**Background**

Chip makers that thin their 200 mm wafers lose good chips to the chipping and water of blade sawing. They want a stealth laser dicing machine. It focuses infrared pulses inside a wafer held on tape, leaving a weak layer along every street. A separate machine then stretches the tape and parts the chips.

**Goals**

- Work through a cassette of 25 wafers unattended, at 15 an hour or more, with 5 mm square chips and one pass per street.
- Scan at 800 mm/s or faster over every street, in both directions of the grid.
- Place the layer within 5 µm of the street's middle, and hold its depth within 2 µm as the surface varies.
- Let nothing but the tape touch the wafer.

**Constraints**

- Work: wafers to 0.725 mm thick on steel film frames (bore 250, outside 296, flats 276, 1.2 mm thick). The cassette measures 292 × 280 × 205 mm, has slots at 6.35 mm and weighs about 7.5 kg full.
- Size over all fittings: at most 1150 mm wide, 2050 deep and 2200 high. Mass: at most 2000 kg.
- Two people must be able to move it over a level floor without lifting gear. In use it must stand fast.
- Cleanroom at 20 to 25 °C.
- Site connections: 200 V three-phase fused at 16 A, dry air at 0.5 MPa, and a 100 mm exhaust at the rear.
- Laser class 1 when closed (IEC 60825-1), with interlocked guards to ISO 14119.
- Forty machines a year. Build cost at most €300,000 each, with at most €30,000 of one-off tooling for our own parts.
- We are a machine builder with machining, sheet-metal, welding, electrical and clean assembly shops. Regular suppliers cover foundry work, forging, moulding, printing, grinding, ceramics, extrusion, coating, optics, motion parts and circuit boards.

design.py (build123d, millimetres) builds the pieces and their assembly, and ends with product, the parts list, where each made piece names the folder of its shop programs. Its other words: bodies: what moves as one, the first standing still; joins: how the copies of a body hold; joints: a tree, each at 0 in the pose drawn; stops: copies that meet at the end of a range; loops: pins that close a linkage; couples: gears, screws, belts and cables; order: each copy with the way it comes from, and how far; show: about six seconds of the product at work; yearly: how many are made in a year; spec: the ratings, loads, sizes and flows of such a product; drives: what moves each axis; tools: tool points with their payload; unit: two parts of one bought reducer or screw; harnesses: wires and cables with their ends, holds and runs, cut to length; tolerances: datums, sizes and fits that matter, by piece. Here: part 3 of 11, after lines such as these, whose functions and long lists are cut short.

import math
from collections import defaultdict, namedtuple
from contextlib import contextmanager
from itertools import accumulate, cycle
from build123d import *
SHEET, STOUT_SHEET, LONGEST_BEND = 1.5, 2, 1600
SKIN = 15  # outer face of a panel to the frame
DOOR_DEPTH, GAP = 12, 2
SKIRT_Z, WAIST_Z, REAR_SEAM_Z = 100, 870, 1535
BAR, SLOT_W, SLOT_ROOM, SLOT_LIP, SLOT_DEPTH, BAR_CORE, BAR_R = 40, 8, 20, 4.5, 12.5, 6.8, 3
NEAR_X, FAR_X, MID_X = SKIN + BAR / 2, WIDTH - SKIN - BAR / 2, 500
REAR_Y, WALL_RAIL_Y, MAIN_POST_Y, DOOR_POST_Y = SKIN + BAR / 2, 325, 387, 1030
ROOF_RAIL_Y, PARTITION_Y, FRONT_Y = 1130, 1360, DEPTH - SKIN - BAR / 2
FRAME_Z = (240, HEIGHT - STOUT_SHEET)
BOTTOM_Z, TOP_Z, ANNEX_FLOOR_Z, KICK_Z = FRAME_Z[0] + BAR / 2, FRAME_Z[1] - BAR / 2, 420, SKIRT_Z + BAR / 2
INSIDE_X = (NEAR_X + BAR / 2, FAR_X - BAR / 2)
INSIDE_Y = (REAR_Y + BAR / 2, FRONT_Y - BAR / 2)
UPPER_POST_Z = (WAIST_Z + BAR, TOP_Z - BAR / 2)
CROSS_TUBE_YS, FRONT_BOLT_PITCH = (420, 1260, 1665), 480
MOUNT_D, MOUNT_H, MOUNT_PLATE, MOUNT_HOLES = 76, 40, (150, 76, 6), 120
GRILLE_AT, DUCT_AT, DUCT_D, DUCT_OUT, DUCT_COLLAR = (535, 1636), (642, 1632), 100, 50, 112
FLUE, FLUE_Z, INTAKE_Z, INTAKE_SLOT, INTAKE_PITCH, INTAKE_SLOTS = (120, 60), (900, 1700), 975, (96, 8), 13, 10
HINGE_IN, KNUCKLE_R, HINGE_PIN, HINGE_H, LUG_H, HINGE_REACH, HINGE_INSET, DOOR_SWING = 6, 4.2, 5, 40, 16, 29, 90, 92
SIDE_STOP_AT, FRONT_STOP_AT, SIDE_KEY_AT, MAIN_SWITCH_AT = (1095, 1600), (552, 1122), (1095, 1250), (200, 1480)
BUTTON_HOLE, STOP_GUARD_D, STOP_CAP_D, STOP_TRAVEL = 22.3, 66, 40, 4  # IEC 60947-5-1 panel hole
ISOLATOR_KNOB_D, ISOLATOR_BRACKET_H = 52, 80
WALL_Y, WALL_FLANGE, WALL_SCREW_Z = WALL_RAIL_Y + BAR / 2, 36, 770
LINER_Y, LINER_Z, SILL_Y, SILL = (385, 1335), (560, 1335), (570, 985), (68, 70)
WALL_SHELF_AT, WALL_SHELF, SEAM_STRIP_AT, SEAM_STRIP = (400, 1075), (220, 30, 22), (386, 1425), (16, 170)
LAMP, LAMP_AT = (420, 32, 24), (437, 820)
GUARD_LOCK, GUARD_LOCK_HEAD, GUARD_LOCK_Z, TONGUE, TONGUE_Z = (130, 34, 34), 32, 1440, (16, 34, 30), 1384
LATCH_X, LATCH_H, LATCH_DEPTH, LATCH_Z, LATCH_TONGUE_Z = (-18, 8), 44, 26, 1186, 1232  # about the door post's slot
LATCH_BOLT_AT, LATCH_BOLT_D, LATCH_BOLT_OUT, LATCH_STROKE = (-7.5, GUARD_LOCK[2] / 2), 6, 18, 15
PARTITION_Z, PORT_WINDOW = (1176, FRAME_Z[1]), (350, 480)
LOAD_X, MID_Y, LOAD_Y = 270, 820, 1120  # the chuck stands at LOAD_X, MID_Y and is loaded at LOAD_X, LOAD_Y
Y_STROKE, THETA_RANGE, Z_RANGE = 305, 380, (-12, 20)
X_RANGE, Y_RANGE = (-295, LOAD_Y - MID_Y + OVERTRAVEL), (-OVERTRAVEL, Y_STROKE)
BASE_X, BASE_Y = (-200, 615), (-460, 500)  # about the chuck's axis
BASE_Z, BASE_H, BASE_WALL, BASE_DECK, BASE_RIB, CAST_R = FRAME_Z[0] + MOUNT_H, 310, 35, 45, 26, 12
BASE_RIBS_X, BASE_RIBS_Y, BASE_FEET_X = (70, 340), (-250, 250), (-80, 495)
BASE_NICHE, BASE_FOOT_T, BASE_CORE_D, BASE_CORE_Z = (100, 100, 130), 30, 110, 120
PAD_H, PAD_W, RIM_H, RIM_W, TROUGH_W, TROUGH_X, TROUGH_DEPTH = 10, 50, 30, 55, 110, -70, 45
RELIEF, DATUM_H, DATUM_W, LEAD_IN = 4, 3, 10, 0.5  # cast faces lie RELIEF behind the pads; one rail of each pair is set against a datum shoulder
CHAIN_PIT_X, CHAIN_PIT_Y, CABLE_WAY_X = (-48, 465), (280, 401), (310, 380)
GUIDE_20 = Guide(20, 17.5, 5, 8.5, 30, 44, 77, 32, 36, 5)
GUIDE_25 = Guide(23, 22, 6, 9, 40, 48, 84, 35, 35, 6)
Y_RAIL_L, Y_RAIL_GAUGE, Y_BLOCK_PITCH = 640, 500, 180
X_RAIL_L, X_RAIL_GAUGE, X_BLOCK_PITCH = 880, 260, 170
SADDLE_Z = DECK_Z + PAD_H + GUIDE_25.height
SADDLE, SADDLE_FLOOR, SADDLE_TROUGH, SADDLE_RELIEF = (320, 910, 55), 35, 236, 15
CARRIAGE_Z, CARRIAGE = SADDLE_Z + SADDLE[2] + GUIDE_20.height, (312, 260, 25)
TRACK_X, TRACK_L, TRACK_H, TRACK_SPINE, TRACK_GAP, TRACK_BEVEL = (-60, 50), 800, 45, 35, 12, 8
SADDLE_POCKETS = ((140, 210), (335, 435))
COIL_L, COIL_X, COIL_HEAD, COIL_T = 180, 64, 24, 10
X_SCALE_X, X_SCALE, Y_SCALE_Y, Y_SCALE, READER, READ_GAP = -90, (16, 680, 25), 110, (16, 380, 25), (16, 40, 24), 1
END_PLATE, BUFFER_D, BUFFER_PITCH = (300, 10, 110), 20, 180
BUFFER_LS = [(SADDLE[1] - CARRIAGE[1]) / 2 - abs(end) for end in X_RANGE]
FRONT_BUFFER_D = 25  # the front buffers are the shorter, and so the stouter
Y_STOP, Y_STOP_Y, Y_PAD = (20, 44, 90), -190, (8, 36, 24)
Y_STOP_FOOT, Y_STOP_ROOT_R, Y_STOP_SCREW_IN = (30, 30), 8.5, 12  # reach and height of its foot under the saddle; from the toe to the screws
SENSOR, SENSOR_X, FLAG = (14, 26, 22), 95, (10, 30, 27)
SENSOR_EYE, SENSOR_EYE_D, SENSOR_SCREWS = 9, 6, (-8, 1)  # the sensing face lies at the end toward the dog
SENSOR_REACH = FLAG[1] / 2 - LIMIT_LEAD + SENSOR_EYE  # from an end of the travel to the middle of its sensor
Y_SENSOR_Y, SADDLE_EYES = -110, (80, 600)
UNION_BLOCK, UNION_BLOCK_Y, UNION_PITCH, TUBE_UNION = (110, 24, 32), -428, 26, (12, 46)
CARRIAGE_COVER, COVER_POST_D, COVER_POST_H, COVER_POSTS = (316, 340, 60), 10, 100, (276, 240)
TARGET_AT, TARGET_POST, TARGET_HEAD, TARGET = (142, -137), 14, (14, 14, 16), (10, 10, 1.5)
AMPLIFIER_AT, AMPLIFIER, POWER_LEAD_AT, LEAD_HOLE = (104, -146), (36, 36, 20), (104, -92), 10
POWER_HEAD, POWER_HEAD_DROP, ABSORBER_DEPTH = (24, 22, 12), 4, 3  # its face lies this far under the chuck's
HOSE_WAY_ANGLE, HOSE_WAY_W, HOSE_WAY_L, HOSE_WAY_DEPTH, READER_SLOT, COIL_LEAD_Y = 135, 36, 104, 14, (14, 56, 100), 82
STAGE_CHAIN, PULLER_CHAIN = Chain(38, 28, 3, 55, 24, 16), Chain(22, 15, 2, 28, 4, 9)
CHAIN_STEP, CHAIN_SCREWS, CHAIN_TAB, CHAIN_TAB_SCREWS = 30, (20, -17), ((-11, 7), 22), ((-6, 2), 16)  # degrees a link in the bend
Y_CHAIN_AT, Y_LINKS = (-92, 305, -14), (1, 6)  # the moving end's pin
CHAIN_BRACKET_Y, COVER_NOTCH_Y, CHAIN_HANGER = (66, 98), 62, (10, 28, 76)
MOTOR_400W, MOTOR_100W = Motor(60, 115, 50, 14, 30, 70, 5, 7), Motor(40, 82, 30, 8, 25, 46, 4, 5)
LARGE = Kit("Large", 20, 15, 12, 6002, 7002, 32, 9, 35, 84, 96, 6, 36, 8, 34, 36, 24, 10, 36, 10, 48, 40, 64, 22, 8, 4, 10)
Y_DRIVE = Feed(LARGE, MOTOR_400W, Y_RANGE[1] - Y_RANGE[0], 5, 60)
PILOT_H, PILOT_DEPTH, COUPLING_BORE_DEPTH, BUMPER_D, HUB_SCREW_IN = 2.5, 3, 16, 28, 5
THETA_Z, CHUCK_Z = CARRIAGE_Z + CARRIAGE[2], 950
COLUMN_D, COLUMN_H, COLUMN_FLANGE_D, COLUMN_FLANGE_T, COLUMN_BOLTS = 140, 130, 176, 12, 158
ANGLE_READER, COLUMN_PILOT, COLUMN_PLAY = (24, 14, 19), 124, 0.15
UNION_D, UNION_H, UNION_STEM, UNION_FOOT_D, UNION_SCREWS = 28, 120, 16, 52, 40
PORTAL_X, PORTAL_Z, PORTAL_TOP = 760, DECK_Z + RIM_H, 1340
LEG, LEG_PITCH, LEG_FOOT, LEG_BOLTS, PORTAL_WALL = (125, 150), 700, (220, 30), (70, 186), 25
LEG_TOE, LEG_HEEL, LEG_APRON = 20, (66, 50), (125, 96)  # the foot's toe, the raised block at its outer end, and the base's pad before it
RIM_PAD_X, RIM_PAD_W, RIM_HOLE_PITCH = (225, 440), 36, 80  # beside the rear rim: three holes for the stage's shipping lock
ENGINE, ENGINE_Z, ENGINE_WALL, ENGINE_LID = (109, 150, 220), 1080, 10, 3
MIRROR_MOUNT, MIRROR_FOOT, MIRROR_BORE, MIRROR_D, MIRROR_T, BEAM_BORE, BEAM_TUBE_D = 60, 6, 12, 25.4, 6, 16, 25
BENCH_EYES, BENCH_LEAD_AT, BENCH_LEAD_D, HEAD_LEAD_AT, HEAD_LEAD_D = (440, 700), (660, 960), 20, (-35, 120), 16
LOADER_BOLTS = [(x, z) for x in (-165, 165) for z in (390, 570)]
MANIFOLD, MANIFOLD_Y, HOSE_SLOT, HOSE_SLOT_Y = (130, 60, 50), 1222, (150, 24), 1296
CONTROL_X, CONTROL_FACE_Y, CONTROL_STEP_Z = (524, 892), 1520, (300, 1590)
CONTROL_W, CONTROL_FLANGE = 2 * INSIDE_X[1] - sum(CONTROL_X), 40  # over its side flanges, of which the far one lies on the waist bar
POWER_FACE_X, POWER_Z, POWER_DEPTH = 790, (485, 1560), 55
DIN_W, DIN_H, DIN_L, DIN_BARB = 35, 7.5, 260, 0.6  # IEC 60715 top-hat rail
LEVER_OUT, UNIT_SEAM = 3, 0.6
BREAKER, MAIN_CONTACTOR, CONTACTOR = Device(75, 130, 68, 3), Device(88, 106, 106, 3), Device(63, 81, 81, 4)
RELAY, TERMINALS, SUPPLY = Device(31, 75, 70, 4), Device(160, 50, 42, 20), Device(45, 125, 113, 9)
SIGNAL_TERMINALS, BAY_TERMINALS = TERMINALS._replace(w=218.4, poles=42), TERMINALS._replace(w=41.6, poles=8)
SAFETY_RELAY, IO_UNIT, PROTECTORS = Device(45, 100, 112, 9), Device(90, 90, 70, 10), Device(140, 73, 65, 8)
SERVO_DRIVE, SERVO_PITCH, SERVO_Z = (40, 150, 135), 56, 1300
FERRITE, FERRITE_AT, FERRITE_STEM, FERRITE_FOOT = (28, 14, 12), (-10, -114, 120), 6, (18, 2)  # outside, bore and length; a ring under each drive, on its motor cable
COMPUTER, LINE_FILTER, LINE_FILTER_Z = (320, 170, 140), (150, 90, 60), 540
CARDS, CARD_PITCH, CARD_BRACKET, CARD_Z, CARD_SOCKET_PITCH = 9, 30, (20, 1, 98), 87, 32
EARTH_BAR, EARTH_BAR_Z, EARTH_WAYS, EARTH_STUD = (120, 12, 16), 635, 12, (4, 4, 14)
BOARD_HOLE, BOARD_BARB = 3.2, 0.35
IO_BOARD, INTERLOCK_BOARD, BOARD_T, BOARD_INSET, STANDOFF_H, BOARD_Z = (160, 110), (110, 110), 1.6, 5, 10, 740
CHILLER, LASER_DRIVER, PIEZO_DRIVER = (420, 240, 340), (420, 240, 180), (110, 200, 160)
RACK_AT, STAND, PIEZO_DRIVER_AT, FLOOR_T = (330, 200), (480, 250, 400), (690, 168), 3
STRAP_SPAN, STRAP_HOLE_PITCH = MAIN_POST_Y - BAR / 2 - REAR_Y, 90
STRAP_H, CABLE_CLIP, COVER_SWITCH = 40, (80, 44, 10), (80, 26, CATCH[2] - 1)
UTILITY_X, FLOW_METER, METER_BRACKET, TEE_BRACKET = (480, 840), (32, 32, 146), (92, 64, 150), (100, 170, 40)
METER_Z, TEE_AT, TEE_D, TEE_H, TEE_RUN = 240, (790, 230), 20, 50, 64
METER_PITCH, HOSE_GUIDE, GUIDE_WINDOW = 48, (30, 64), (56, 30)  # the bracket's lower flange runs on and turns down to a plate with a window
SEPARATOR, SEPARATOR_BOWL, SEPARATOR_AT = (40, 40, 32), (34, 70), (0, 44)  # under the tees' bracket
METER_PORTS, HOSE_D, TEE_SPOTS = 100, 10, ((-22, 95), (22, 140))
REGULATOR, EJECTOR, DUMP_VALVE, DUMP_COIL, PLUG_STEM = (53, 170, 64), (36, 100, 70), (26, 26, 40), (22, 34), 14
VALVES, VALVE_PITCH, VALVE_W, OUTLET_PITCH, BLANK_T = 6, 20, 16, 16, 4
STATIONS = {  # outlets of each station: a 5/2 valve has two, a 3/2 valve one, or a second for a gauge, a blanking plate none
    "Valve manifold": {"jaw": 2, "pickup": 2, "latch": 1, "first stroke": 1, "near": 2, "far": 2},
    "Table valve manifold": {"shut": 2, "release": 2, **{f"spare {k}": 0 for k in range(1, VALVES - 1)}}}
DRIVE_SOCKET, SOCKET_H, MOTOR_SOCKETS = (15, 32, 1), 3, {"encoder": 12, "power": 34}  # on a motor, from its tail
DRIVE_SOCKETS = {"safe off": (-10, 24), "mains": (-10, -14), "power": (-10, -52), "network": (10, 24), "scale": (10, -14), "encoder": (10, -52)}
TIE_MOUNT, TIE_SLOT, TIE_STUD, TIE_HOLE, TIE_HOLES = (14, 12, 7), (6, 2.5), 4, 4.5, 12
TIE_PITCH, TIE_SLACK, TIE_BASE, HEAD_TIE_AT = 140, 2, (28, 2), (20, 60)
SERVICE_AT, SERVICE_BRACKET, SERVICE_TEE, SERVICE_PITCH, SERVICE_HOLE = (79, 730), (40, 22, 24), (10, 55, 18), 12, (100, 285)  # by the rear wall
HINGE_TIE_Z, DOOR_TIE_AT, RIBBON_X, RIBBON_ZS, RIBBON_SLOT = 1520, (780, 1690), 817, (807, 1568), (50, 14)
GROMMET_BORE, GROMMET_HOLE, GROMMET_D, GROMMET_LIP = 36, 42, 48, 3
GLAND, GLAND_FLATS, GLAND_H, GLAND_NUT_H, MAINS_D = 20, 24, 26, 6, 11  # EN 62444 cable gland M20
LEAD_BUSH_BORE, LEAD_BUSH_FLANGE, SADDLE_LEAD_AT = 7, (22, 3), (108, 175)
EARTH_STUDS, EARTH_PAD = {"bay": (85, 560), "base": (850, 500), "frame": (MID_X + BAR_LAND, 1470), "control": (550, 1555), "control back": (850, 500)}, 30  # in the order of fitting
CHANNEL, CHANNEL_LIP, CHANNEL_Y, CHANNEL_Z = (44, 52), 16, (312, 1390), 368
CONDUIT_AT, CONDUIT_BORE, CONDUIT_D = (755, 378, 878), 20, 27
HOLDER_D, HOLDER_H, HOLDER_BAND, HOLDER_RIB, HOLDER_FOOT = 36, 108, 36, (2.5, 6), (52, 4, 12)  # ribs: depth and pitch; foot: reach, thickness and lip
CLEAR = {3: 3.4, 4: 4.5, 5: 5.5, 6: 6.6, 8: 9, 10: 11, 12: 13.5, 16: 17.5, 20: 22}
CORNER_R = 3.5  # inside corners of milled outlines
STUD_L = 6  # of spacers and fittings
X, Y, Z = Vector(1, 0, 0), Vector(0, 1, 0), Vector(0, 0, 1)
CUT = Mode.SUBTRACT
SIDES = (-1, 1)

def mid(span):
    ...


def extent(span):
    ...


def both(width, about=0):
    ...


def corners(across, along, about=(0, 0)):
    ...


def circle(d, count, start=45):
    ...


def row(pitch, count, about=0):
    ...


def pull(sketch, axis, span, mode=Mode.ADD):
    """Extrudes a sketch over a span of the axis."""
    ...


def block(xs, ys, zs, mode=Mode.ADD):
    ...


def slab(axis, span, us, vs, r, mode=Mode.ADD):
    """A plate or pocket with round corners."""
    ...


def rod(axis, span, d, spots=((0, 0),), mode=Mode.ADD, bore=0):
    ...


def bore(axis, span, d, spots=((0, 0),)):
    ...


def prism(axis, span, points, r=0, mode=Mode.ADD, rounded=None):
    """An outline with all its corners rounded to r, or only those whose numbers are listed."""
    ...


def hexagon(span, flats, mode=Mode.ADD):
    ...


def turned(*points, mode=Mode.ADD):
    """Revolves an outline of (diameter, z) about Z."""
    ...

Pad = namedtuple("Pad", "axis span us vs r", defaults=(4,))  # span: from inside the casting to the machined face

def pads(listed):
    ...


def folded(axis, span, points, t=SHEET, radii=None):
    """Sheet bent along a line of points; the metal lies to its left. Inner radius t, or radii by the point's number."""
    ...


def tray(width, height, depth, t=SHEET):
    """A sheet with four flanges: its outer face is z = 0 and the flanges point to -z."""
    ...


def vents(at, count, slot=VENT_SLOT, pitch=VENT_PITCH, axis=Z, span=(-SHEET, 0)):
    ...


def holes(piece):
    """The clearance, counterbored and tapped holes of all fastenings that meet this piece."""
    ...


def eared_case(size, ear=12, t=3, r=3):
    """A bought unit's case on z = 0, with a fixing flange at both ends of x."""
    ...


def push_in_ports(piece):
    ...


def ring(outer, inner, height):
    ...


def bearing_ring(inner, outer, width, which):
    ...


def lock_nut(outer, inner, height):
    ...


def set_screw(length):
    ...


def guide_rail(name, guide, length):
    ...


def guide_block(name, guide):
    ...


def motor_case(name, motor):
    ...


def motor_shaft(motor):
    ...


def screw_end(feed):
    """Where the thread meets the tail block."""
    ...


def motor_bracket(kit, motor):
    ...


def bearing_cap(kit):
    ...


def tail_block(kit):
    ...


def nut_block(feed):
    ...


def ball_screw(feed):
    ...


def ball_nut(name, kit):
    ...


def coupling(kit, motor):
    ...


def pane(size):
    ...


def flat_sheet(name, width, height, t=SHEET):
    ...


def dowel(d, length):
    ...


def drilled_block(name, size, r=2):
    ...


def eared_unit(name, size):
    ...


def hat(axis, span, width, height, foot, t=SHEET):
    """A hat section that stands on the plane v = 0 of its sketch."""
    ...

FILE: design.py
def make_hose_rest():
    length, height, reach = WALL_SHELF
    with BuildPart() as p:
        folded(X, both(length), [(-height / 2, 0), (height / 2, 0), (height / 2, reach)])
    return p.part


def make_exhaust_duct():
    return ring(DUCT_D, DUCT_D - 2 * SHEET, WALL_Y + DUCT_OUT - FLUE[1])


def make_duct_collar():
    return ring(DUCT_COLLAR, DUCT_D - 2, 3)


def make_exhaust_trunk():
    """Behind the rear wall, it draws the room's air off at the height of the chuck."""
    with BuildPart() as p:
        tray(FLUE[0], extent(FLUE_Z), FLUE[1])
        bore(Z, (-SHEET, 0), DUCT_D - 2 * SHEET, [(0, DUCT_AT[1] - mid(FLUE_Z))])
    return p.part


def make_side_liner():
    return flat_sheet("Side liner", extent(LINER_Y), extent(LINER_Z))


def make_sill_cover():
    edge = 1 - BAR / 2
    with BuildPart() as p:
        folded(Y, both(extent(SILL_Y)), [(edge + SILL[0], -SILL[1]), (edge + SILL[0], SHEET), (edge, SHEET)])
        holes("Sill cover")
    return p.part


def make_partition():
    with BuildPart() as p:
        slab(Z, (0, SHEET), (INSIDE_X[0] + 1 - LOAD_X, MID_X + BAR / 2 - LOAD_X), both(extent(PARTITION_Z)), 2)
        slab(Z, (0, SHEET), both(PORT_WINDOW[0]), both(PORT_WINDOW[1]), 8, CUT)
        holes("Partition")
    return p.part


def make_partition_window():
    return pane(PORT_WINDOW)


def make_divider():
    """Its origin is on the inner post's slot, at the waist."""
    rear, front, step = -BAR / 2, FRONT_Y + BAR / 2 - GAP - PARTITION_Y, INSIDE_Y[1] - GAP - PARTITION_Y
    low, high = BOTTOM_Z + BAR / 2 + GAP - WAIST_Z, UPPER_POST_Z[1] - GAP - WAIST_Z
    with BuildPart() as p:
        prism(X, (-SHEET, 0), [(rear, low), (step, low), (step, BAR + GAP), (front, BAR + GAP), (front, high), (rear, high)], 2)
        holes("Divider")
    return p.part


def make_room_lamp():
    return eared_unit("Room lamp", LAMP)


def make_guard_lock():
    length, width, height = GUARD_LOCK
    with BuildPart() as p:
        slab(Z, (0, height), both(width), both(length), 2)
        slab(X, (-width / 2, 4), both(LUG_H + 8, TONGUE_Z - GUARD_LOCK_Z + LUG_H / 2), both(TONGUE[0] + 6, height / 2), 2, CUT)  # mouth for the tongue
        with BuildSketch(mode=Mode.PRIVATE) as seam, Locations((0, height / 2)):  # between head and body
            Rectangle(width, height)
            Rectangle(width - 2 * UNIT_SEAM, height - 2 * UNIT_SEAM, mode=CUT)
        pull(seam.sketch, Y, both(UNIT_SEAM, GUARD_LOCK_HEAD - length / 2), CUT)
        holes("Guard lock")
    return p.part


def make_latch_cylinder_case():
    with BuildPart() as p:
        slab(Z, (0, LATCH_DEPTH), LATCH_X, both(LATCH_H), 1)
        bore(Y, (4 - LATCH_H / 2, LATCH_H / 2), LATCH_BOLT_D + 0.1, [LATCH_BOLT_AT])
        push_in_ports("Latch cylinder case")
        holes("Latch cylinder case")
    return p.part


def make_latch_cylinder_rod():
    return dowel(LATCH_BOLT_D, LATCH_H - 4 + LATCH_BOLT_OUT)


def make_lock_tongue():
    width, reach, foot = TONGUE
    with BuildPart() as p:
        folded(Y, both(width), [(0, foot), (0, 0), (reach, 0)], STOUT_SHEET)
        slab(Z, (0, STOUT_SHEET), both(width / 2, reach - width / 2), both(width / 2), 1, CUT)
    return p.part


# ======== Electrics and services

def make_annex_floor():
    """Its origin is the middle of the cabinet's rear face."""
    with BuildPart() as p:
        slab(Z, (0, FLOOR_T), both(extent(INSIDE_X) - GAP), (SKIN + 1, WALL_Y - 1), 2)
        holes("Annex floor")
    return p.part


def make_driver_stand():
    with BuildPart() as p:
        hat(Y, both(STAND[1]), STAND[0], STAND[2], 24, FLOOR_T)
        for z in (0.3 * STAND[2], 0.7 * STAND[2]):
            slab(X, both(STAND[0]), both(STAND[1] - 80), both(120, z), 15, CUT)
        holes("Driver stand")
    return p.part


def rack_unit(name, size):
    with BuildPart() as p:
        eared_case(size)
        slab(X, (-size[0] / 2, 2 - size[0] / 2), both(0.5 * size[1]), both(30, size[2] - 35), 2, CUT)  # display
        vents((0, 0.35 * size[2]), (1, 6), (0.7 * size[1], 5), (1, 12), X, (-size[0] / 2, 3 - size[0] / 2))
        push_in_ports(name)
        holes(name)
    return p.part


def make_chiller():
    return rack_unit("Chiller", CHILLER)


def make_laser_driver():
    return rack_unit("Laser driver", LASER_DRIVER)


def make_focus_controller():
    return rack_unit("Focus controller", PIEZO_DRIVER)


def make_power_plate():
    y0, y1 = both(WALL_Y - INSIDE_Y[0])
    with BuildPart() as p:
        folded(Z, both(extent(POWER_Z)), [(POWER_DEPTH, y1), (-STOUT_SHEET, y1), (-STOUT_SHEET, y0), (POWER_DEPTH, y0)], STOUT_SHEET)
        holes("Power plate")
    return p.part


def make_control_plate():
    """Its origin is on the floor, under the faces of the two bars that it stands on."""
    face, side, t, (low, high) = CONTROL_FACE_Y - PARTITION_Y - BAR / 2, CONTROL_W / 2, STOUT_SHEET, CONTROL_STEP_Z
    with BuildPart() as p:
        folded(X, both(CONTROL_W - 4 * t), [(t, FRAME_Z[0] + GAP), (t, low), (face, low), (face, high), (t, high), (t, FRAME_Z[1] - GAP)], t)
        folded(Z, (low + 2 * t, high - 2 * t), [(side, face - CONTROL_FLANGE), (side, face), (-side, face), (-side, face - CONTROL_FLANGE)], t)
        for z in RIBBON_ZS:
            slab(Y, both(3 * t, face), both(RIBBON_SLOT[0], RIBBON_X - mid(CONTROL_X)), both(RIBBON_SLOT[1], z), 4, CUT)
        holes("Control plate")
    return p.part


def make_din_rail():
    web = 27
    with BuildPart() as p:
        block(both(DIN_L), both(DIN_W), (DIN_H - 1, DIN_H))
        block(both(DIN_L), both(web), (0, DIN_H))
        block(both(DIN_L), both(web - 2), (1, DIN_H), CUT)
        holes("DIN rail")
    return p.part


def din_case(device, units=1):
    """Housings side by side that clip on a top-hat rail along x; z = 0 is the mounting plate."""
    w, h, d, poles = device
    shoulder, pitch = 0.72 * d, w / poles
    well, terminals = min(0.55 * pitch, 0.14 * h), [(u, v) for u in row(pitch, poles) for v in both(0.78 * h)]
    block(both(w), both(h), (DIN_H - 3, shoulder))
    slab(Z, (shoulder, d - LEVER_OUT), both(w), both(0.55 * h), 1)
    block(both(w), both(DIN_W), (0, DIN_H), CUT)
    for side in SIDES:  # sprung feet that catch behind the rail's lips
        edge = side * DIN_W / 2
        prism(X, both(w), [(edge, DIN_H - 1), (edge - side * DIN_BARB, DIN_H - 1), (edge, DIN_H - 3)])
        block(both(w), (edge + side * 1.5, edge + side * 3), (0, 3 * DIN_H), CUT)
    bore(Z, (shoulder - 5, shoulder), well, terminals)
    if units > 1:
        with BuildSketch(mode=Mode.PRIVATE) as seams, GridLocations(w / units, 1, units - 1, 1):
            Rectangle(UNIT_SEAM, h)
        pull(seams.sketch, Z, (shoulder - 2, d), CUT)


def switchgear(device, lever, units=1):
    """Each unit has a lever or plunger in a well of its front."""
    front = device.d - LEVER_OUT
    with BuildPart() as p:
        din_case(device, units)
        for u in row(device.w / units, units):
            slab(Z, (front - 4, front), both(lever[0] + 4, u), both(lever[1] + 12), 1, CUT)
            slab(Z, (front - 4, device.d), both(lever[0], u), both(lever[1], 3), 1)
    return p.part


def terminal_blocks(device):
    front = device.d - LEVER_OUT
    with BuildPart() as p:
        din_case(device, device.poles)
        block(both(device.w), both(4), (front - 4, front), CUT)  # the channel for bridges
    return p.part


def din_module(device, lamps):
    """A vented case with a row of lamps in its front."""
    front = device.d - LEVER_OUT
    with BuildPart() as p:
        din_case(device)
        rod(Z, (front, front + 1), 3, [(u, 0.2 * device.h) for u in row(8, lamps)])
        vents((0, -0.1 * device.h), (1, 4), (20, 2), (1, 5), span=(front - 2, front))
    return p.part


def make_breaker():
    return switchgear(BREAKER, (10, 10))


def make_main_contactor():
    return switchgear(MAIN_CONTACTOR, (14, 8))


def make_contactor():
    return switchgear(CONTACTOR, (12, 4))


def make_circuit_protectors():
    return switchgear(PROTECTORS, (24, 6), PROTECTORS.poles // 2)


def make_relay():
    return din_module(RELAY, 1)


def make_terminal_row():
    return terminal_blocks(TERMINALS)


def make_signal_terminals():
    w, h, d, poles = SIGNAL_TERMINALS
    with BuildPart() as p:
        add(terminal_blocks(SIGNAL_TERMINALS))
        for name in FUSES:  # fuse carriers
            block(both(w / poles - 2 * UNIT_SEAM, row(w / poles, poles)[FIRST_WAY[name]]), both(h / 2), (0.72 * d, d + 8))
    return p.part


def make_bay_terminals():
    return terminal_blocks(BAY_TERMINALS)


def make_power_supply():
    return din_module(SUPPLY, 1)


def make_safety_relay():
    return din_module(SAFETY_RELAY, 3)


def make_logic_unit():
    return din_module(IO_UNIT, 8)


def make_servo_drive():
    w, h, d = SERVO_DRIVE
    with BuildPart() as p:
        block(both(w), both(h), (0, d))
        block(both(w), both(h + 24), (0, 3))
        block(both(w - 8), (h / 2 - 26, h / 2 - 6), (d - 1, d), CUT)  # display
        rod(Z, (d - 1, d), 8, [(u, h / 2 - 20) for u in both(w / 3)])  # address switches
        vents((0, d / 2), (1, 8), (w - 14, 4), (1, 14), Y, (h / 2 - 2, h / 2))
        for u, v in DRIVE_SOCKETS.values():
            block(both(DRIVE_SOCKET[0], u), both(DRIVE_SOCKET[1], v), (d, d + DRIVE_SOCKET[2]))
        holes("Servo drive")
    return p.part


def make_ferrite_ring():
    """It hangs by the stem of its holder under a drive."""
    (outer, inner, length), (foot, t), top = FERRITE, FERRITE_FOOT, -FERRITE_AT[1] - SERVO_DRIVE[1] / 2
    with BuildPart() as p:
        rod(Z, both(length), outer)
        block(both(FERRITE_STEM), (0, top), both(FERRITE_STEM))
        block(both(foot), (top - t, top), both(foot))
        bore(Z, both(length), inner)
    return p.part

def make_computer():
    with BuildPart() as p:
        eared_case(COMPUTER)
        for x in row(CARD_PITCH, CARDS):
            block(both(CARD_BRACKET[0], x), both(2 * CARD_BRACKET[1], COMPUTER[1] / 2), both(CARD_BRACKET[2], CARD_Z))
        holes("Computer")
    return p.part


def make_line_filter():
    return eared_unit("Line filter", LINE_FILTER)


def make_earth_bar():
    with BuildPart() as p:
        eared_case(EARTH_BAR, r=1)
        bore(Z, (EARTH_BAR[2] - 3, EARTH_BAR[2]), 6, [(u, 0) for u in row(EARTH_BAR[0] / EARTH_WAYS, EARTH_WAYS)])
        holes("Earth bar")
    return p.part


def make_valve_board():
    return flat_sheet("Valve board", *IO_BOARD, BOARD_T)


def make_interlock_board():
    return flat_sheet("Interlock board", *INTERLOCK_BOARD, BOARD_T)


def hex_spacer(name, flats, height, size, stud):
    with BuildPart() as p:
        hexagon((0, height), flats)
        rod(Z, (-stud, 0), size)
        holes(name)
    return p.part


def make_board_spacer():
    """A board is pressed over its split, barbed head."""
    top, neck = STANDOFF_H + BOARD_T, BOARD_HOLE - 0.2
    with BuildPart() as p:
        hexagon((0, STANDOFF_H), 5.5)
        turned((0, STANDOFF_H), (neck, STANDOFF_H), (neck, top), (BOARD_HOLE + 2 * BOARD_BARB, top), (neck - 0.6, top + 4), (0, top + 4))
        block(both(1.2), both(6), (STANDOFF_H - 5, top + 4), CUT)
        rod(Z, (-STUD_L, 0), 3)
    return p.part


def make_bay_strap():
    with BuildPart() as p:
        add(flat_sheet("Bay strap", STRAP_SPAN + 26, STRAP_H, STOUT_SHEET))
        bore(Z, (0, STOUT_SHEET), TIE_HOLE, [(u, STRAP_H / 4) for u in row(STRAP_HOLE_PITCH, 3)])
    return p.part


def make_isolator_bracket():
    with BuildPart() as p:
        add(flat_sheet("Isolator bracket", STRAP_SPAN + 26, ISOLATOR_BRACKET_H, FLOOR_T))
        bore(Z, (0, FLOOR_T), BUTTON_HOLE, [(MAIN_SWITCH_AT[0] - REAR_Y - STRAP_SPAN / 2, 0)])
    return p.part


def make_cover_switch():
    length, width, height = COVER_SWITCH
    with BuildPart() as p:
        add(drilled_block("Cover switch", COVER_SWITCH))
        for u, v in corners(length, width):  # the body is wider than its fixing lugs
            block(both(length / 2.5, u), both(width / 3, v), (0, height), CUT)
    return p.part


def make_cable_keeper():
    length, height, hook = CABLE_CLIP
    with BuildPart() as p:
        folded(Y, both(height), [(14, SHEET), (14 - length, SHEET), (14 - length, -hook)])
        holes("Cable keeper")
    return p.part


def make_utility_plate():
    return flat_sheet("Utility plate", extent(UTILITY_X), ANNEX_FLOOR_Z - KICK_Z + BAR - 2 * GAP, STOUT_SHEET)


def make_filter_regulator():
    w, h, d = REGULATOR
    with BuildPart() as p:
        eared_case((w, w, d))
        rod(Y, (-0.65 * h, 0), w - 9, [(0, d / 2)])  # bowl
        rod(Y, (0, 0.35 * h), w - 17, [(0, d / 2)])  # knob
        rod(Z, (d, d + 16), w - 11)  # gauge
        push_in_ports("Filter regulator")
        holes("Filter regulator")
    return p.part


def make_vacuum_ejector():
    """Two stations side by side, for the chuck and for the cups. They share the air supply only: each has its own nozzle, valves, switch and lead."""
    with BuildPart() as p:
        eared_case((*EJECTOR[:2], EJECTOR[2] / 2))
        for x in both(EJECTOR[0] / 2):
            slab(Z, (EJECTOR[2] / 2, EJECTOR[2]), both(VALVE_W, x), both(EJECTOR[1]), 3)
        push_in_ports("Vacuum ejector")
        holes("Vacuum ejector")
    return p.part


def valve_manifold(name):
    base = MANIFOLD[2] / 2
    with BuildPart() as p:
        eared_case((*MANIFOLD[:2], base))
        for x, outlets in zip(row(VALVE_PITCH, VALVES), STATIONS[name].values()):
            block(both(VALVE_W, x), both(MANIFOLD[1] - 6), (base, MANIFOLD[2] if outlets else base + BLANK_T))
        push_in_ports(name)
        holes(name)
    return p.part


def make_valve_manifold():
    return valve_manifold("Valve manifold")


def make_table_valve_manifold():
    return valve_manifold("Table valve manifold")


def make_meter_bracket():
    width, reach, height = METER_BRACKET
    guide_y = reach + HOSE_GUIDE[0]
    with BuildPart() as p:
        folded(X, both(width), [(reach, height / 2), (0, height / 2), (0, -height / 2), (guide_y, -height / 2), (guide_y, -height / 2 - HOSE_GUIDE[1])], STOUT_SHEET)
        slab(Y, both(4 * STOUT_SHEET, guide_y), both(GUIDE_WINDOW[0]), both(GUIDE_WINDOW[1], -(height + HOSE_GUIDE[1]) / 2), 3, CUT)
        holes("Meter bracket")
    return p.part


def make_flow_meter():
    w, d, h = FLOW_METER
    with BuildPart() as p:
        slab(Z, both(h), both(w), both(d), 3)
        rod(Y, (0, d), 17, [(0, z) for z in both(METER_PORTS)])
        slab(X, (w / 2 - 1, w / 2), both(12), both(h - 50), 3, CUT)  # scale window
        rod(X, (w / 2, w / 2 + 12), 14, [(0, 14 - h / 2)])  # the needle valve's knob
        holes("Flow meter")
    return p.part


def make_tee_bracket():
    width, reach, foot = TEE_BRACKET
    with BuildPart() as p:
        folded(X, both(width), [(reach, 0), (0, 0), (0, -foot)], FLOOR_T)
        holes("Tee bracket")
    return p.part


def make_air_tee():
    with BuildPart() as p:
        hexagon((0, 10), TEE_D + 2)
        rod(Z, (0, TEE_H), TEE_D - 4)
        rod(Y, both(TEE_RUN), TEE_D, [(0, TEE_H)])
        rod(X, (0, TEE_RUN / 2), TEE_D - 2, [(0, TEE_H)])
        bore(X, (TEE_RUN / 2 - PLUG_STEM, TEE_RUN / 2), HOSE_D, [(0, TEE_H)])
        rod(Z, (-STUD_L, 0), 6)
    return p.part


def make_mist_separator():
    """Its head hangs on z = 0 by a stud, and its bowl points to +z."""
    (width, depth, head), (bowl_d, bowl_h) = SEPARATOR, SEPARATOR_BOWL
    with BuildPart() as p:
        slab(Z, (0, head), both(width), both(depth), 5)
        turned((0, head), (bowl_d + 4, head), (bowl_d + 4, head + 8), (bowl_d, head + 8), (bowl_d, head + bowl_h - 10), (bowl_d / 2, head + bowl_h),
               (10, head + bowl_h), (10, head + bowl_h + 12), (0, head + bowl_h + 12))  # with its drain cock
        rod(Z, (-STUD_L, 0), 6)
        push_in_ports("Mist separator")
    return p.part


def make_dump_valve():
    """Without current it shuts off the loader's air and vents its cylinders."""
    width, height, length = DUMP_VALVE
    with BuildPart() as p:
        slab(Z, (0, length), both(width), both(height), 2)
        rod(Z, (-PLUG_STEM, 0), HOSE_D)
        rod(Y, (-height / 2 - DUMP_COIL[1], 0), DUMP_COIL[0], [(0, length / 2)])
        push_in_ports("Dump valve")
    return p.part


def make_service_bracket():
    width, reach, foot = SERVICE_BRACKET
    with BuildPart() as p:
        folded(X, both(width), [(0, foot), (0, 0), (reach, 0)], STOUT_SHEET)
        holes("Service bracket")
    return p.part


def make_service_tee():
    """The tube enters its far end; its branch is a self-sealing coupling."""
    d, length, branch = SERVICE_TEE
    with BuildPart() as p:
        hexagon((0, 6), d)
        turned((0, 6), (d - 3, 6), (d - 3, 12), (d, 12), (d, length - 5), (d - 3, length - 5), (d - 3, length - 2), (d - 1, length - 2), (d - 1, length), (0, length))
        rod(Y, (0, branch - 3), d - 1, [(0, length / 2)])
        rod(Y, (0, branch), d - 3, [(0, length / 2)])
        rod(Z, (-STUD_L, 0), 5)
    return p.part


def make_tie_mount():
    with BuildPart() as p:
        slab(Z, (0, TIE_MOUNT[2]), both(TIE_MOUNT[0]), both(TIE_MOUNT[1]), 2)
        block(both(TIE_MOUNT[0]), both(TIE_SLOT[0]), both(TIE_SLOT[1], TIE_MOUNT[2] / 2), CUT)
        rod(Z, (-STUD_L, 0), TIE_STUD)
    return p.part


def make_tie_base():
    with BuildPart() as p:
        slab(Z, (0, TIE_BASE[1]), both(TIE_BASE[0]), both(TIE_BASE[0]), 3)
        slab(Z, (0, TIE_MOUNT[2]), both(TIE_MOUNT[0]), both(TIE_MOUNT[1]), 2)
        block(both(TIE_MOUNT[0]), both(TIE_SLOT[0]), both(TIE_SLOT[1], TIE_MOUNT[2] / 2), CUT)
    return p.part


def open_grommet(sheet):
    with BuildPart() as p:
        rod(Z, (-sheet - GROMMET_LIP, GROMMET_LIP), GROMMET_D, bore=GROMMET_BORE)
        fillet(p.edges().filter_by(GeomType.CIRCLE), GROMMET_LIP - 1)
        rod(Z, (-sheet, 0), GROMMET_D, bore=GROMMET_HOLE, mode=CUT)
    return p.part


def make_grommet():
    return open_grommet(STOUT_SHEET)


def make_floor_grommet():
    return open_grommet(FLOOR_T)


def make_cable_gland():
    with BuildPart() as p:
        rod(Z, (0, GLAND_H), GLAND_FLATS - 1)
        fillet(p.edges().sort_by(Axis.Z)[-1], 5)
        for span in ((0, 4), (9, 18)):
            hexagon(span, GLAND_FLATS)
        rod(Z, (-FLOOR_T - GLAND_NUT_H - 2, 0), GLAND)
        bore(Z, both(2 * GLAND_H), MAINS_D)
    return p.part


def make_gland_nut():
    with BuildPart() as p:
        hexagon((0, GLAND_NUT_H), GLAND_FLATS + 2)
        bore(Z, (0, GLAND_NUT_H), GLAND)
    return p.part


def make_lead_bush():
    with BuildPart() as p:
        rod(Z, (0, LEAD_BUSH_FLANGE[1]), LEAD_BUSH_FLANGE[0], bore=LEAD_BUSH_BORE)
        rod(Z, (-ENGINE_WALL, 0), HEAD_LEAD_D, bore=LEAD_BUSH_BORE)
    return p.part


def make_earth_stud():
    """A ring terminal lies between its collar and its nut."""
    size, collar, height = EARTH_STUD
    with BuildPart() as p:
        rod(Z, (-STUD_L, height), size)
        hexagon((0, collar), 2 * size + 2)
        hexagon((collar + 2, 2 * collar + 2), 2 * size - 1)
    return p.part


def make_cable_channel():
    """It passes through the base's core holes without touching them."""
    width, height = CHANNEL
    with BuildPart() as p:
        folded(Y, both(extent(CHANNEL_Y)), [(0, height), (0, 0), (width, 0), (width, CHANNEL_LIP)])
        holes("Cable channel")
    return p.part


def make_conduit_holder():
    """A split clamp with a ribbed strain sleeve at each end; its foot lies on the portal's leg."""
    (depth, pitch), (reach, t, lip), back = HOLDER_RIB, HOLDER_FOOT, PORTAL_X - CONDUIT_AT[0]
    with BuildPart() as p:
        rod(Z, both(HOLDER_H), HOLDER_D - 2 * depth)
        rod(Z, both(HOLDER_BAND), HOLDER_D + 1)
        for z in row(pitch, HOLDER_H // pitch):
            if abs(z) > HOLDER_BAND / 2:
                rod(Z, both(pitch / 2, z), HOLDER_D)
        block((back - t, back), (0, reach), both(HOLDER_H))
        for z in row(HOLDER_BAND / 2, 3):  # webs
            prism(Z, both(t, z), [(-HOLDER_D / 2, 0), (back, 0), (back, reach), (back - t, reach)])
        block((back - t - lip, back), (0, reach), (-HOLDER_H / 2, t - HOLDER_H / 2))
        bore(Z, both(HOLDER_H), CONDUIT_D + 0.4)
        holes("Conduit holder")
    return p.part


# ======== Base and Y axis; origins lie on the chuck's axis

BASE_FEET = [(x, y - MID_Y) for x in BASE_FEET_X for y in CROSS_TUBE_YS[:2]]
Y_MOTOR_X = Y_STROKE + LARGE.length + LARGE.cap + LARGE.gap + LARGE.flange + LARGE.block / 2
Y_STOP_XS = both(extent(Y_RANGE) + SADDLE[0] + Y_STOP[0] + 2 * Y_PAD[0], mid(Y_RANGE))
Y_SENSOR_XS = both(extent(Y_RANGE) + 2 * SENSOR_REACH, mid(Y_RANGE))
BASE_SKIN, TROUGH_Z = BASE_H - RELIEF, BASE_H - TROUGH_DEPTH
CHAIN_PIT_Z = SADDLE_Z - BASE_Z - 2 * STAGE_CHAIN.radius - STAGE_CHAIN.h
Y_RAIL_PADS = [Pad(Z, (BASE_SKIN, BASE_H + PAD_H), both(Y_RAIL_L + 4, Y_STROKE / 2), both(PAD_W, y)) for y in both(Y_RAIL_GAUGE)]
Y_DATUM = Y_RAIL_PADS[0]._replace(span=(BASE_H, BASE_H + PAD_H + DATUM_H))
Y_SEAT = Y_RAIL_PADS[0]._replace(vs=(-(Y_RAIL_GAUGE + GUIDE_25.w) / 2, (PAD_W - Y_RAIL_GAUGE) / 2))
RIM_PAD_Y = BASE_Y[0] + RIM_W + RIM_PAD_W / 2 - RELIEF
BASE_PADS = [
    *[Pad(Z, (BASE_FOOT_T / 2, 0), both(BASE_NICHE[0], x), both(MOUNT_D + 10, y)) for x, y in BASE_FEET],
    *[Pad(Z, (BASE_SKIN, BASE_H + RIM_H), (PORTAL_X - LOAD_X - 8, BASE_X[1]), both(LEG_FOOT[0], y), CAST_R) for y in both(LEG_PITCH)],
    Pad(Z, (BASE_SKIN, BASE_H + RIM_H), RIM_PAD_X, both(RIM_PAD_W, RIM_PAD_Y), 8),
    *[Pad(Z, (BASE_SKIN, BASE_H), both(Y_STOP[0] + Y_STOP_FOOT[0] + 2, x - side * Y_STOP_FOOT[0] / 2), both(Y_STOP[1] + 6, Y_STOP_Y))
      for side, x in zip(SIDES, Y_STOP_XS)],
    *[Pad(Z, (BASE_SKIN, BASE_H), both(SENSOR[1] + 10, x), both(SENSOR[0] + 10, Y_SENSOR_Y)) for x in Y_SENSOR_XS],
    Pad(Z, (BASE_SKIN, BASE_H), both(Y_SCALE[1] + 10, Y_STROKE / 2), both(Y_SCALE[0] + 10, Y_SCALE_Y)),
    Pad(Z, (TROUGH_Z - RELIEF, TROUGH_Z), (Y_MOTOR_X - LARGE.length, Y_MOTOR_X), both(LARGE.width + 2)),
    Pad(Z, (TROUGH_Z - RELIEF, TROUGH_Z), both(LARGE.tail + 8, Y_MOTOR_X - screw_end(Y_DRIVE) - LARGE.tail / 2), both(LARGE.width + 2)),
    Pad(Z, (CHAIN_PIT_Z - RELIEF, CHAIN_PIT_Z), (0, Y_STROKE), both(STAGE_CHAIN.w + 2, Y_CHAIN_AT[1])),
    *[Pad(Y, (BASE_Y[1] - BASE_WALL, BASE_Y[1]), both(44, x), both(60, z - BASE_Z - 15)) for x, z in LOADER_BOLTS],
    Pad(Y, (BASE_Y[1] - BASE_WALL, BASE_Y[1]), both(EARTH_PAD, EARTH_STUDS["base"][0] - LOAD_X), both(EARTH_PAD, EARTH_STUDS["base"][1] - BASE_Z)),
]


def make_base():
    inside_x, inside_y = [(low + BASE_WALL, high - BASE_WALL) for low, high in (BASE_X, BASE_Y)]
    bays_x = [inside_x[0], *(face for x in BASE_RIBS_X for face in both(BASE_RIB, x)), inside_x[1]]
    bays_y = [inside_y[0], *(face for y in BASE_RIBS_Y for face in both(BASE_RIB, y)), inside_y[1]]
    (niche_w, niche_d, niche_h), front = BASE_NICHE, BASE_Y[1] - RELIEF
    troughs = (((TROUGH_X, BASE_X[1] + 2 * CAST_R), both(TROUGH_W), TROUGH_Z), (CHAIN_PIT_X, CHAIN_PIT_Y, CHAIN_PIT_Z),
               (CABLE_WAY_X, (mid(CHAIN_PIT_Y), BASE_Y[1] + 2 * CAST_R), CHAIN_PIT_Z))
    with BuildPart() as p:
        slab(Z, (RELIEF, BASE_SKIN), BASE_X, (BASE_Y[0], front), CAST_R)
        for xs in zip(bays_x[::2], bays_x[1::2]):  # ribbed and open below
            for ys in zip(bays_y[::2], bays_y[1::2]):
                slab(Z, (0, BASE_H - BASE_DECK), xs, ys, CAST_R, CUT)
        fillet(p.edges().filter_by_position(Axis.Z, BASE_H - BASE_DECK - 1, BASE_H - BASE_DECK + 1), CAST_R - 2)
        for side in SIDES:
            slab(Z, (BASE_SKIN, BASE_SKIN + RIM_H), BASE_X, (side * BASE_Y[0], side * (BASE_Y[0] + RIM_W)), CAST_R)
        slab(Z, (BASE_SKIN, BASE_SKIN + RIM_H - 2 * RELIEF), (PORTAL_X - LOAD_X - LEG_APRON[0], PORTAL_X - LOAD_X + CAST_R),
             (RIM_PAD_Y, RIM_PAD_Y + RELIEF * 2 + LEG_APRON[1]), CAST_R)
        for xs, ys, floor in troughs:  # for the screw, the cable chain and its cables
            block((xs[0] - BASE_RIB, min(xs[1] + BASE_RIB, inside_x[1])), (ys[0] - BASE_RIB, min(ys[1] + BASE_RIB, inside_y[1])), (floor - RELIEF - BASE_WALL, BASE_SKIN))
        for xs, ys, floor in troughs:
            slab(Z, (floor - RELIEF, BASE_H + RIM_H), xs, ys, CAST_R, CUT)
        for x, y in BASE_FEET:  # a niche over each foot takes its bolt
            edge, inward = (BASE_Y[0], 1) if y < 0 else (front, -1)
            block(both(niche_w + 2 * BASE_RIB, x), (edge, edge + inward * (niche_d + BASE_RIB)), (RELIEF, BASE_FOOT_T + niche_h + BASE_RIB))
            slab(Y, (edge, edge + inward * niche_d), both(niche_w, x), (BASE_FOOT_T, BASE_FOOT_T + niche_h), CAST_R, CUT)
        bore(X, BASE_X, BASE_CORE_D, [(y, BASE_CORE_Z) for y in both(280)])  # for lifting bars
        bore(Y, BASE_Y, BASE_CORE_D, [(mid(BASE_RIBS_X) + 50, BASE_CORE_Z)])
        pads(BASE_PADS + Y_RAIL_PADS + [Y_DATUM])
        block(Y_SEAT.us, Y_SEAT.vs, (Y_SEAT.span[1], Y_DATUM.span[1]), CUT)
        holes("Base")
    return p.part


def make_y_rail():
    return guide_rail("Y rail", GUIDE_25, Y_RAIL_L)


def make_y_block():
    return guide_block("Y block", GUIDE_25)


def make_large_motor_bracket():
    return motor_bracket(LARGE, MOTOR_400W)


def make_large_bearing_cap():
    return bearing_cap(LARGE)


def make_large_tail_block():
    return tail_block(LARGE)


def make_large_nut_block():
    return nut_block(Y_DRIVE)


def make_large_inner_ring():
    return bearing_ring(LARGE.journal, LARGE.race, LARGE.race_w, "inner")


def make_large_outer_ring():
    return bearing_ring(LARGE.journal, LARGE.race, LARGE.race_w, "outer")


def make_large_thrust_inner_ring():  # the pair's two rings as one
    return bearing_ring(LARGE.journal, LARGE.race, 2 * LARGE.race_w, "inner")


def make_large_thrust_outer_ring():  # the pair's two rings as one
    return bearing_ring(LARGE.journal, LARGE.race, 2 * LARGE.race_w, "outer")


def make_large_lock_nut():
    return lock_nut(LARGE.lock, LARGE.journal, LARGE.lock_l)


def make_large_coupling():
    return coupling(LARGE, MOTOR_400W)


def make_large_set_screw():
    return set_screw(LARGE.grub)


def make_y_screw():
    return ball_screw(Y_DRIVE)


def make_y_nut():
    return ball_nut("Y nut", LARGE)


def make_y_motor_case():
    return motor_case("Y motor case", MOTOR_400W)


def make_y_motor_shaft():
    return motor_shaft(MOTOR_400W)


def make_y_scale():
    return drilled_block("Y scale", Y_SCALE, 1)


def make_scale_reader():
    return drilled_block("Scale reader", READER, 1)


def make_y_stop():
    """Its foot reaches in under the saddle, and holds it down against the drive's thrust."""
    (face, heel), top, (reach, foot) = both(Y_STOP[0]), Y_STOP[2], Y_STOP_FOOT
    with BuildPart() as p:
        prism(Y, both(Y_STOP[1]), [(face - reach, 0), (heel, 0), (heel, top), (face, top), (face, foot), (face - reach, foot)], Y_STOP_ROOT_R, rounded=(4,))
        holes("Y stop")
    return p.part


def make_y_buffer():
    with BuildPart() as p:
        slab(Z, (0, Y_PAD[0]), both(Y_PAD[1]), both(Y_PAD[2]), 2)
    return p.part


# ======== Saddle and X axis

X_DATUM_X = (-SADDLE[0] / 2, -(X_RAIL_GAUGE + GUIDE_20.w) / 2)
BLOCK_DATUM_Y = both(DATUM_W, -(Y_RAIL_GAUGE + GUIDE_25.block_w + DATUM_W) / 2)


def saddle_pockets(low):
    for side in SIDES:
        for near, far in SADDLE_POCKETS:
            slab(Z, (low, SADDLE_RELIEF), both(SADDLE[0] - 40), (side * near, side * far), CAST_R, CUT)
    fillet(edges().filter_by_position(Axis.Z, SADDLE_RELIEF - 1, SADDLE_RELIEF + 1), CAST_R / 2)


def make_saddle():
    width, length, height = SADDLE
    with BuildPart() as p:
        block(both(width), both(length), (0, height))
        saddle_pockets(0)
        block(both(SADDLE_TROUGH), both(length), (SADDLE_FLOOR, height), CUT)
        block(X_DATUM_X, both(length), (height, height + DATUM_H))
        block(both(width), BLOCK_DATUM_Y, (-DATUM_H, 0))
        holes("Saddle")
    return p.part


def make_x_rail():
    return guide_rail("X rail", GUIDE_20, X_RAIL_L)


def make_x_block():
    return guide_block("X block", GUIDE_20)


def make_x_motor_track():
    with BuildPart() as p:
        block(TRACK_X, both(TRACK_L), (0, TRACK_H))
        chamfer(p.edges().filter_by(Axis.Y).group_by(Axis.Z)[-1].sort_by(Axis.X)[0], TRACK_BEVEL)
        block((TRACK_X[0] + TRACK_SPINE, TRACK_X[1]), both(TRACK_L), both(TRACK_GAP, TRACK_H / 2), CUT)
        holes("X motor track")
    return p.part


def make_x_motor_coil():
    with BuildPart() as p:
        block(both(COIL_HEAD, COIL_X), both(COIL_L), (8, CARRIAGE_Z - SADDLE_Z - SADDLE_FLOOR))
        block((TRACK_X[0] + TRACK_SPINE + 3, COIL_X), both(COIL_L), both(COIL_T, TRACK_H / 2))
        holes("X motor coil")
    return p.part


def make_x_scale():
    with BuildPart() as p:
        add(drilled_block("X scale", X_SCALE, 1))
        slab(Z, (0, X_SCALE[2]), both(CLEAR[4] + 0.5), both(CLEAR[4] + 2, X_SCALE[1] / 2 - 8), 2, CUT)  # one end floats
    return p.part


def make_limit_sensor():
    with BuildPart() as p:
        add(drilled_block("Limit sensor", SENSOR, 1))
        rod(Z, (SENSOR[2], SENSOR[2] + 0.2), SENSOR_EYE_D, [(0, SENSOR_EYE)])
    return p.part


def make_limit_dog():
    return drilled_block("Limit dog", FLAG, 1)


def make_union_block():
    return drilled_block("Union block", UNION_BLOCK)


def make_tube_union():
    d, length = TUBE_UNION
    with BuildPart() as p:
        block(both(d), both(d), (0, d))
        rod(Y, both(length), d - 4, [(0, d / 2)])
        for y in both(length - d - 4):
            rod(Y, both(d - 2, y), d - 0.5, [(0, d / 2)])
        rod(Z, (-STUD_L, 0), 5)
    return p.part


def make_saddle_end_plate():
    width, t, height = END_PLATE
    with BuildPart() as p:
        slab(Z, (0, t), both(width), (0, height), 4)
        slab(Z, (0, t), both(BUFFER_PITCH - 2 * BUFFER_D), (SADDLE[2], 2 * height), 8, CUT)
        holes("Saddle end plate")
    return p.part


def stud_buffer(d, length):
    with BuildPart() as p:
        turned((0, -STUD_L), (6, -STUD_L), (6, 0), (d, 0), (d - 4, length), (0, length))
    return p.part


def make_x_buffer():
    return stud_buffer(BUFFER_D, BUFFER_LS[0])


def make_front_x_buffer():
    return stud_buffer(FRONT_BUFFER_D, BUFFER_LS[1])


def make_carriage():
    width, length, t = CARRIAGE
    with BuildPart() as p:
        slab(Z, (0, t), both(width), both(length), 6)
        with BuildSketch(Plane.XY.offset(t)):  # the rotary union's seat, and the way of its hoses under the column
            Circle(UNION_FOOT_D / 2)
            SlotCenterPoint(*[circle(d, 1, HOSE_WAY_ANGLE)[0] for d in (HOSE_WAY_L, 2 * HOSE_WAY_L)], HOSE_WAY_W)
        extrude(amount=-HOSE_WAY_DEPTH, mode=CUT)
        bore(Z, (t - PILOT_DEPTH, t), COLUMN_PILOT)  # centres the column on the union
        slab(Z, (0, t), both(READER_SLOT[0], X_SCALE_X), READER_SLOT[1:], 6.5, CUT)  # leads of read head and coil
        slab(Z, (0, t), both(READER_SLOT[0], COIL_X), (COIL_LEAD_Y - READER_SLOT[0] / 2, length), 6.5, CUT)
        holes("Carriage")
    return p.part


def make_cover_post():
    return hex_spacer("Cover post", COVER_POST_D, COVER_POST_H, 5, STUD_L)


def half_cover():
    width, length, depth = CARRIAGE_COVER
    tray(width, length, depth)
    block(both(width), (-length / 2, 0.25), (-depth, 0), CUT)
    bore(Z, (-SHEET, 0), COLUMN_D + 4)


def make_carriage_cover():
    width, length, depth = CARRIAGE_COVER
    with BuildPart() as p:
        half_cover()
        block((-width / 2, 3 * SHEET - width / 2), (COVER_NOTCH_Y, length / 2), (-depth, 0), CUT)  # for the chain's cables
        holes("Carriage cover")
    return p.part


def make_rear_carriage_cover():
    with BuildPart() as p:
        half_cover()
        slab(Z, (-SHEET, 0), both(TARGET_POST + 1, -TARGET_AT[0]), both(TARGET_POST + 1, -TARGET_AT[1]), 1, CUT)
        bore(Z, (-SHEET, 0), LEAD_HOLE, [(-POWER_LEAD_AT[0], -POWER_LEAD_AT[1])])
        holes("Rear carriage cover")
    return p.part


def make_target_post():
    """It holds a glass target level with the chuck, by which the camera is set to the beam."""
    top = CHUCK_Z - CARRIAGE_Z - TARGET[2]
    with BuildPart() as p:
        block(both(TARGET_POST), both(TARGET_POST), (0, top))
        slab(X, both(TARGET_POST), (-TARGET_POST, -TARGET_POST / 4), (top - 2 * TARGET_HEAD[2], top - TARGET_HEAD[2]), CORNER_R, CUT)
        holes("Target post")
    return p.part


def make_glass_target():
    with BuildPart() as p:
        block(both(TARGET[0]), both(TARGET[1]), (0, TARGET[2]))
    return p.part


def make_power_head():
    """It hangs on the target's post, so close under the focus that its aperture takes the whole cone of light."""
    width, depth, height = POWER_HEAD
    with BuildPart() as p:
        slab(Z, (-height, 0), both(width), both(depth), 2)
        bore(Z, (-ABSORBER_DEPTH, 0), BEAM_BORE)
        holes("Power head")
    return p.part


def make_power_amplifier():
    return eared_unit("Power amplifier", AMPLIFIER)


# ======== Cable chains: the first pin is the origin, the run goes along y and bends toward z

def link_pitch(chain):
    return 2 * chain.radius * math.sin(math.radians(CHAIN_STEP / 2))
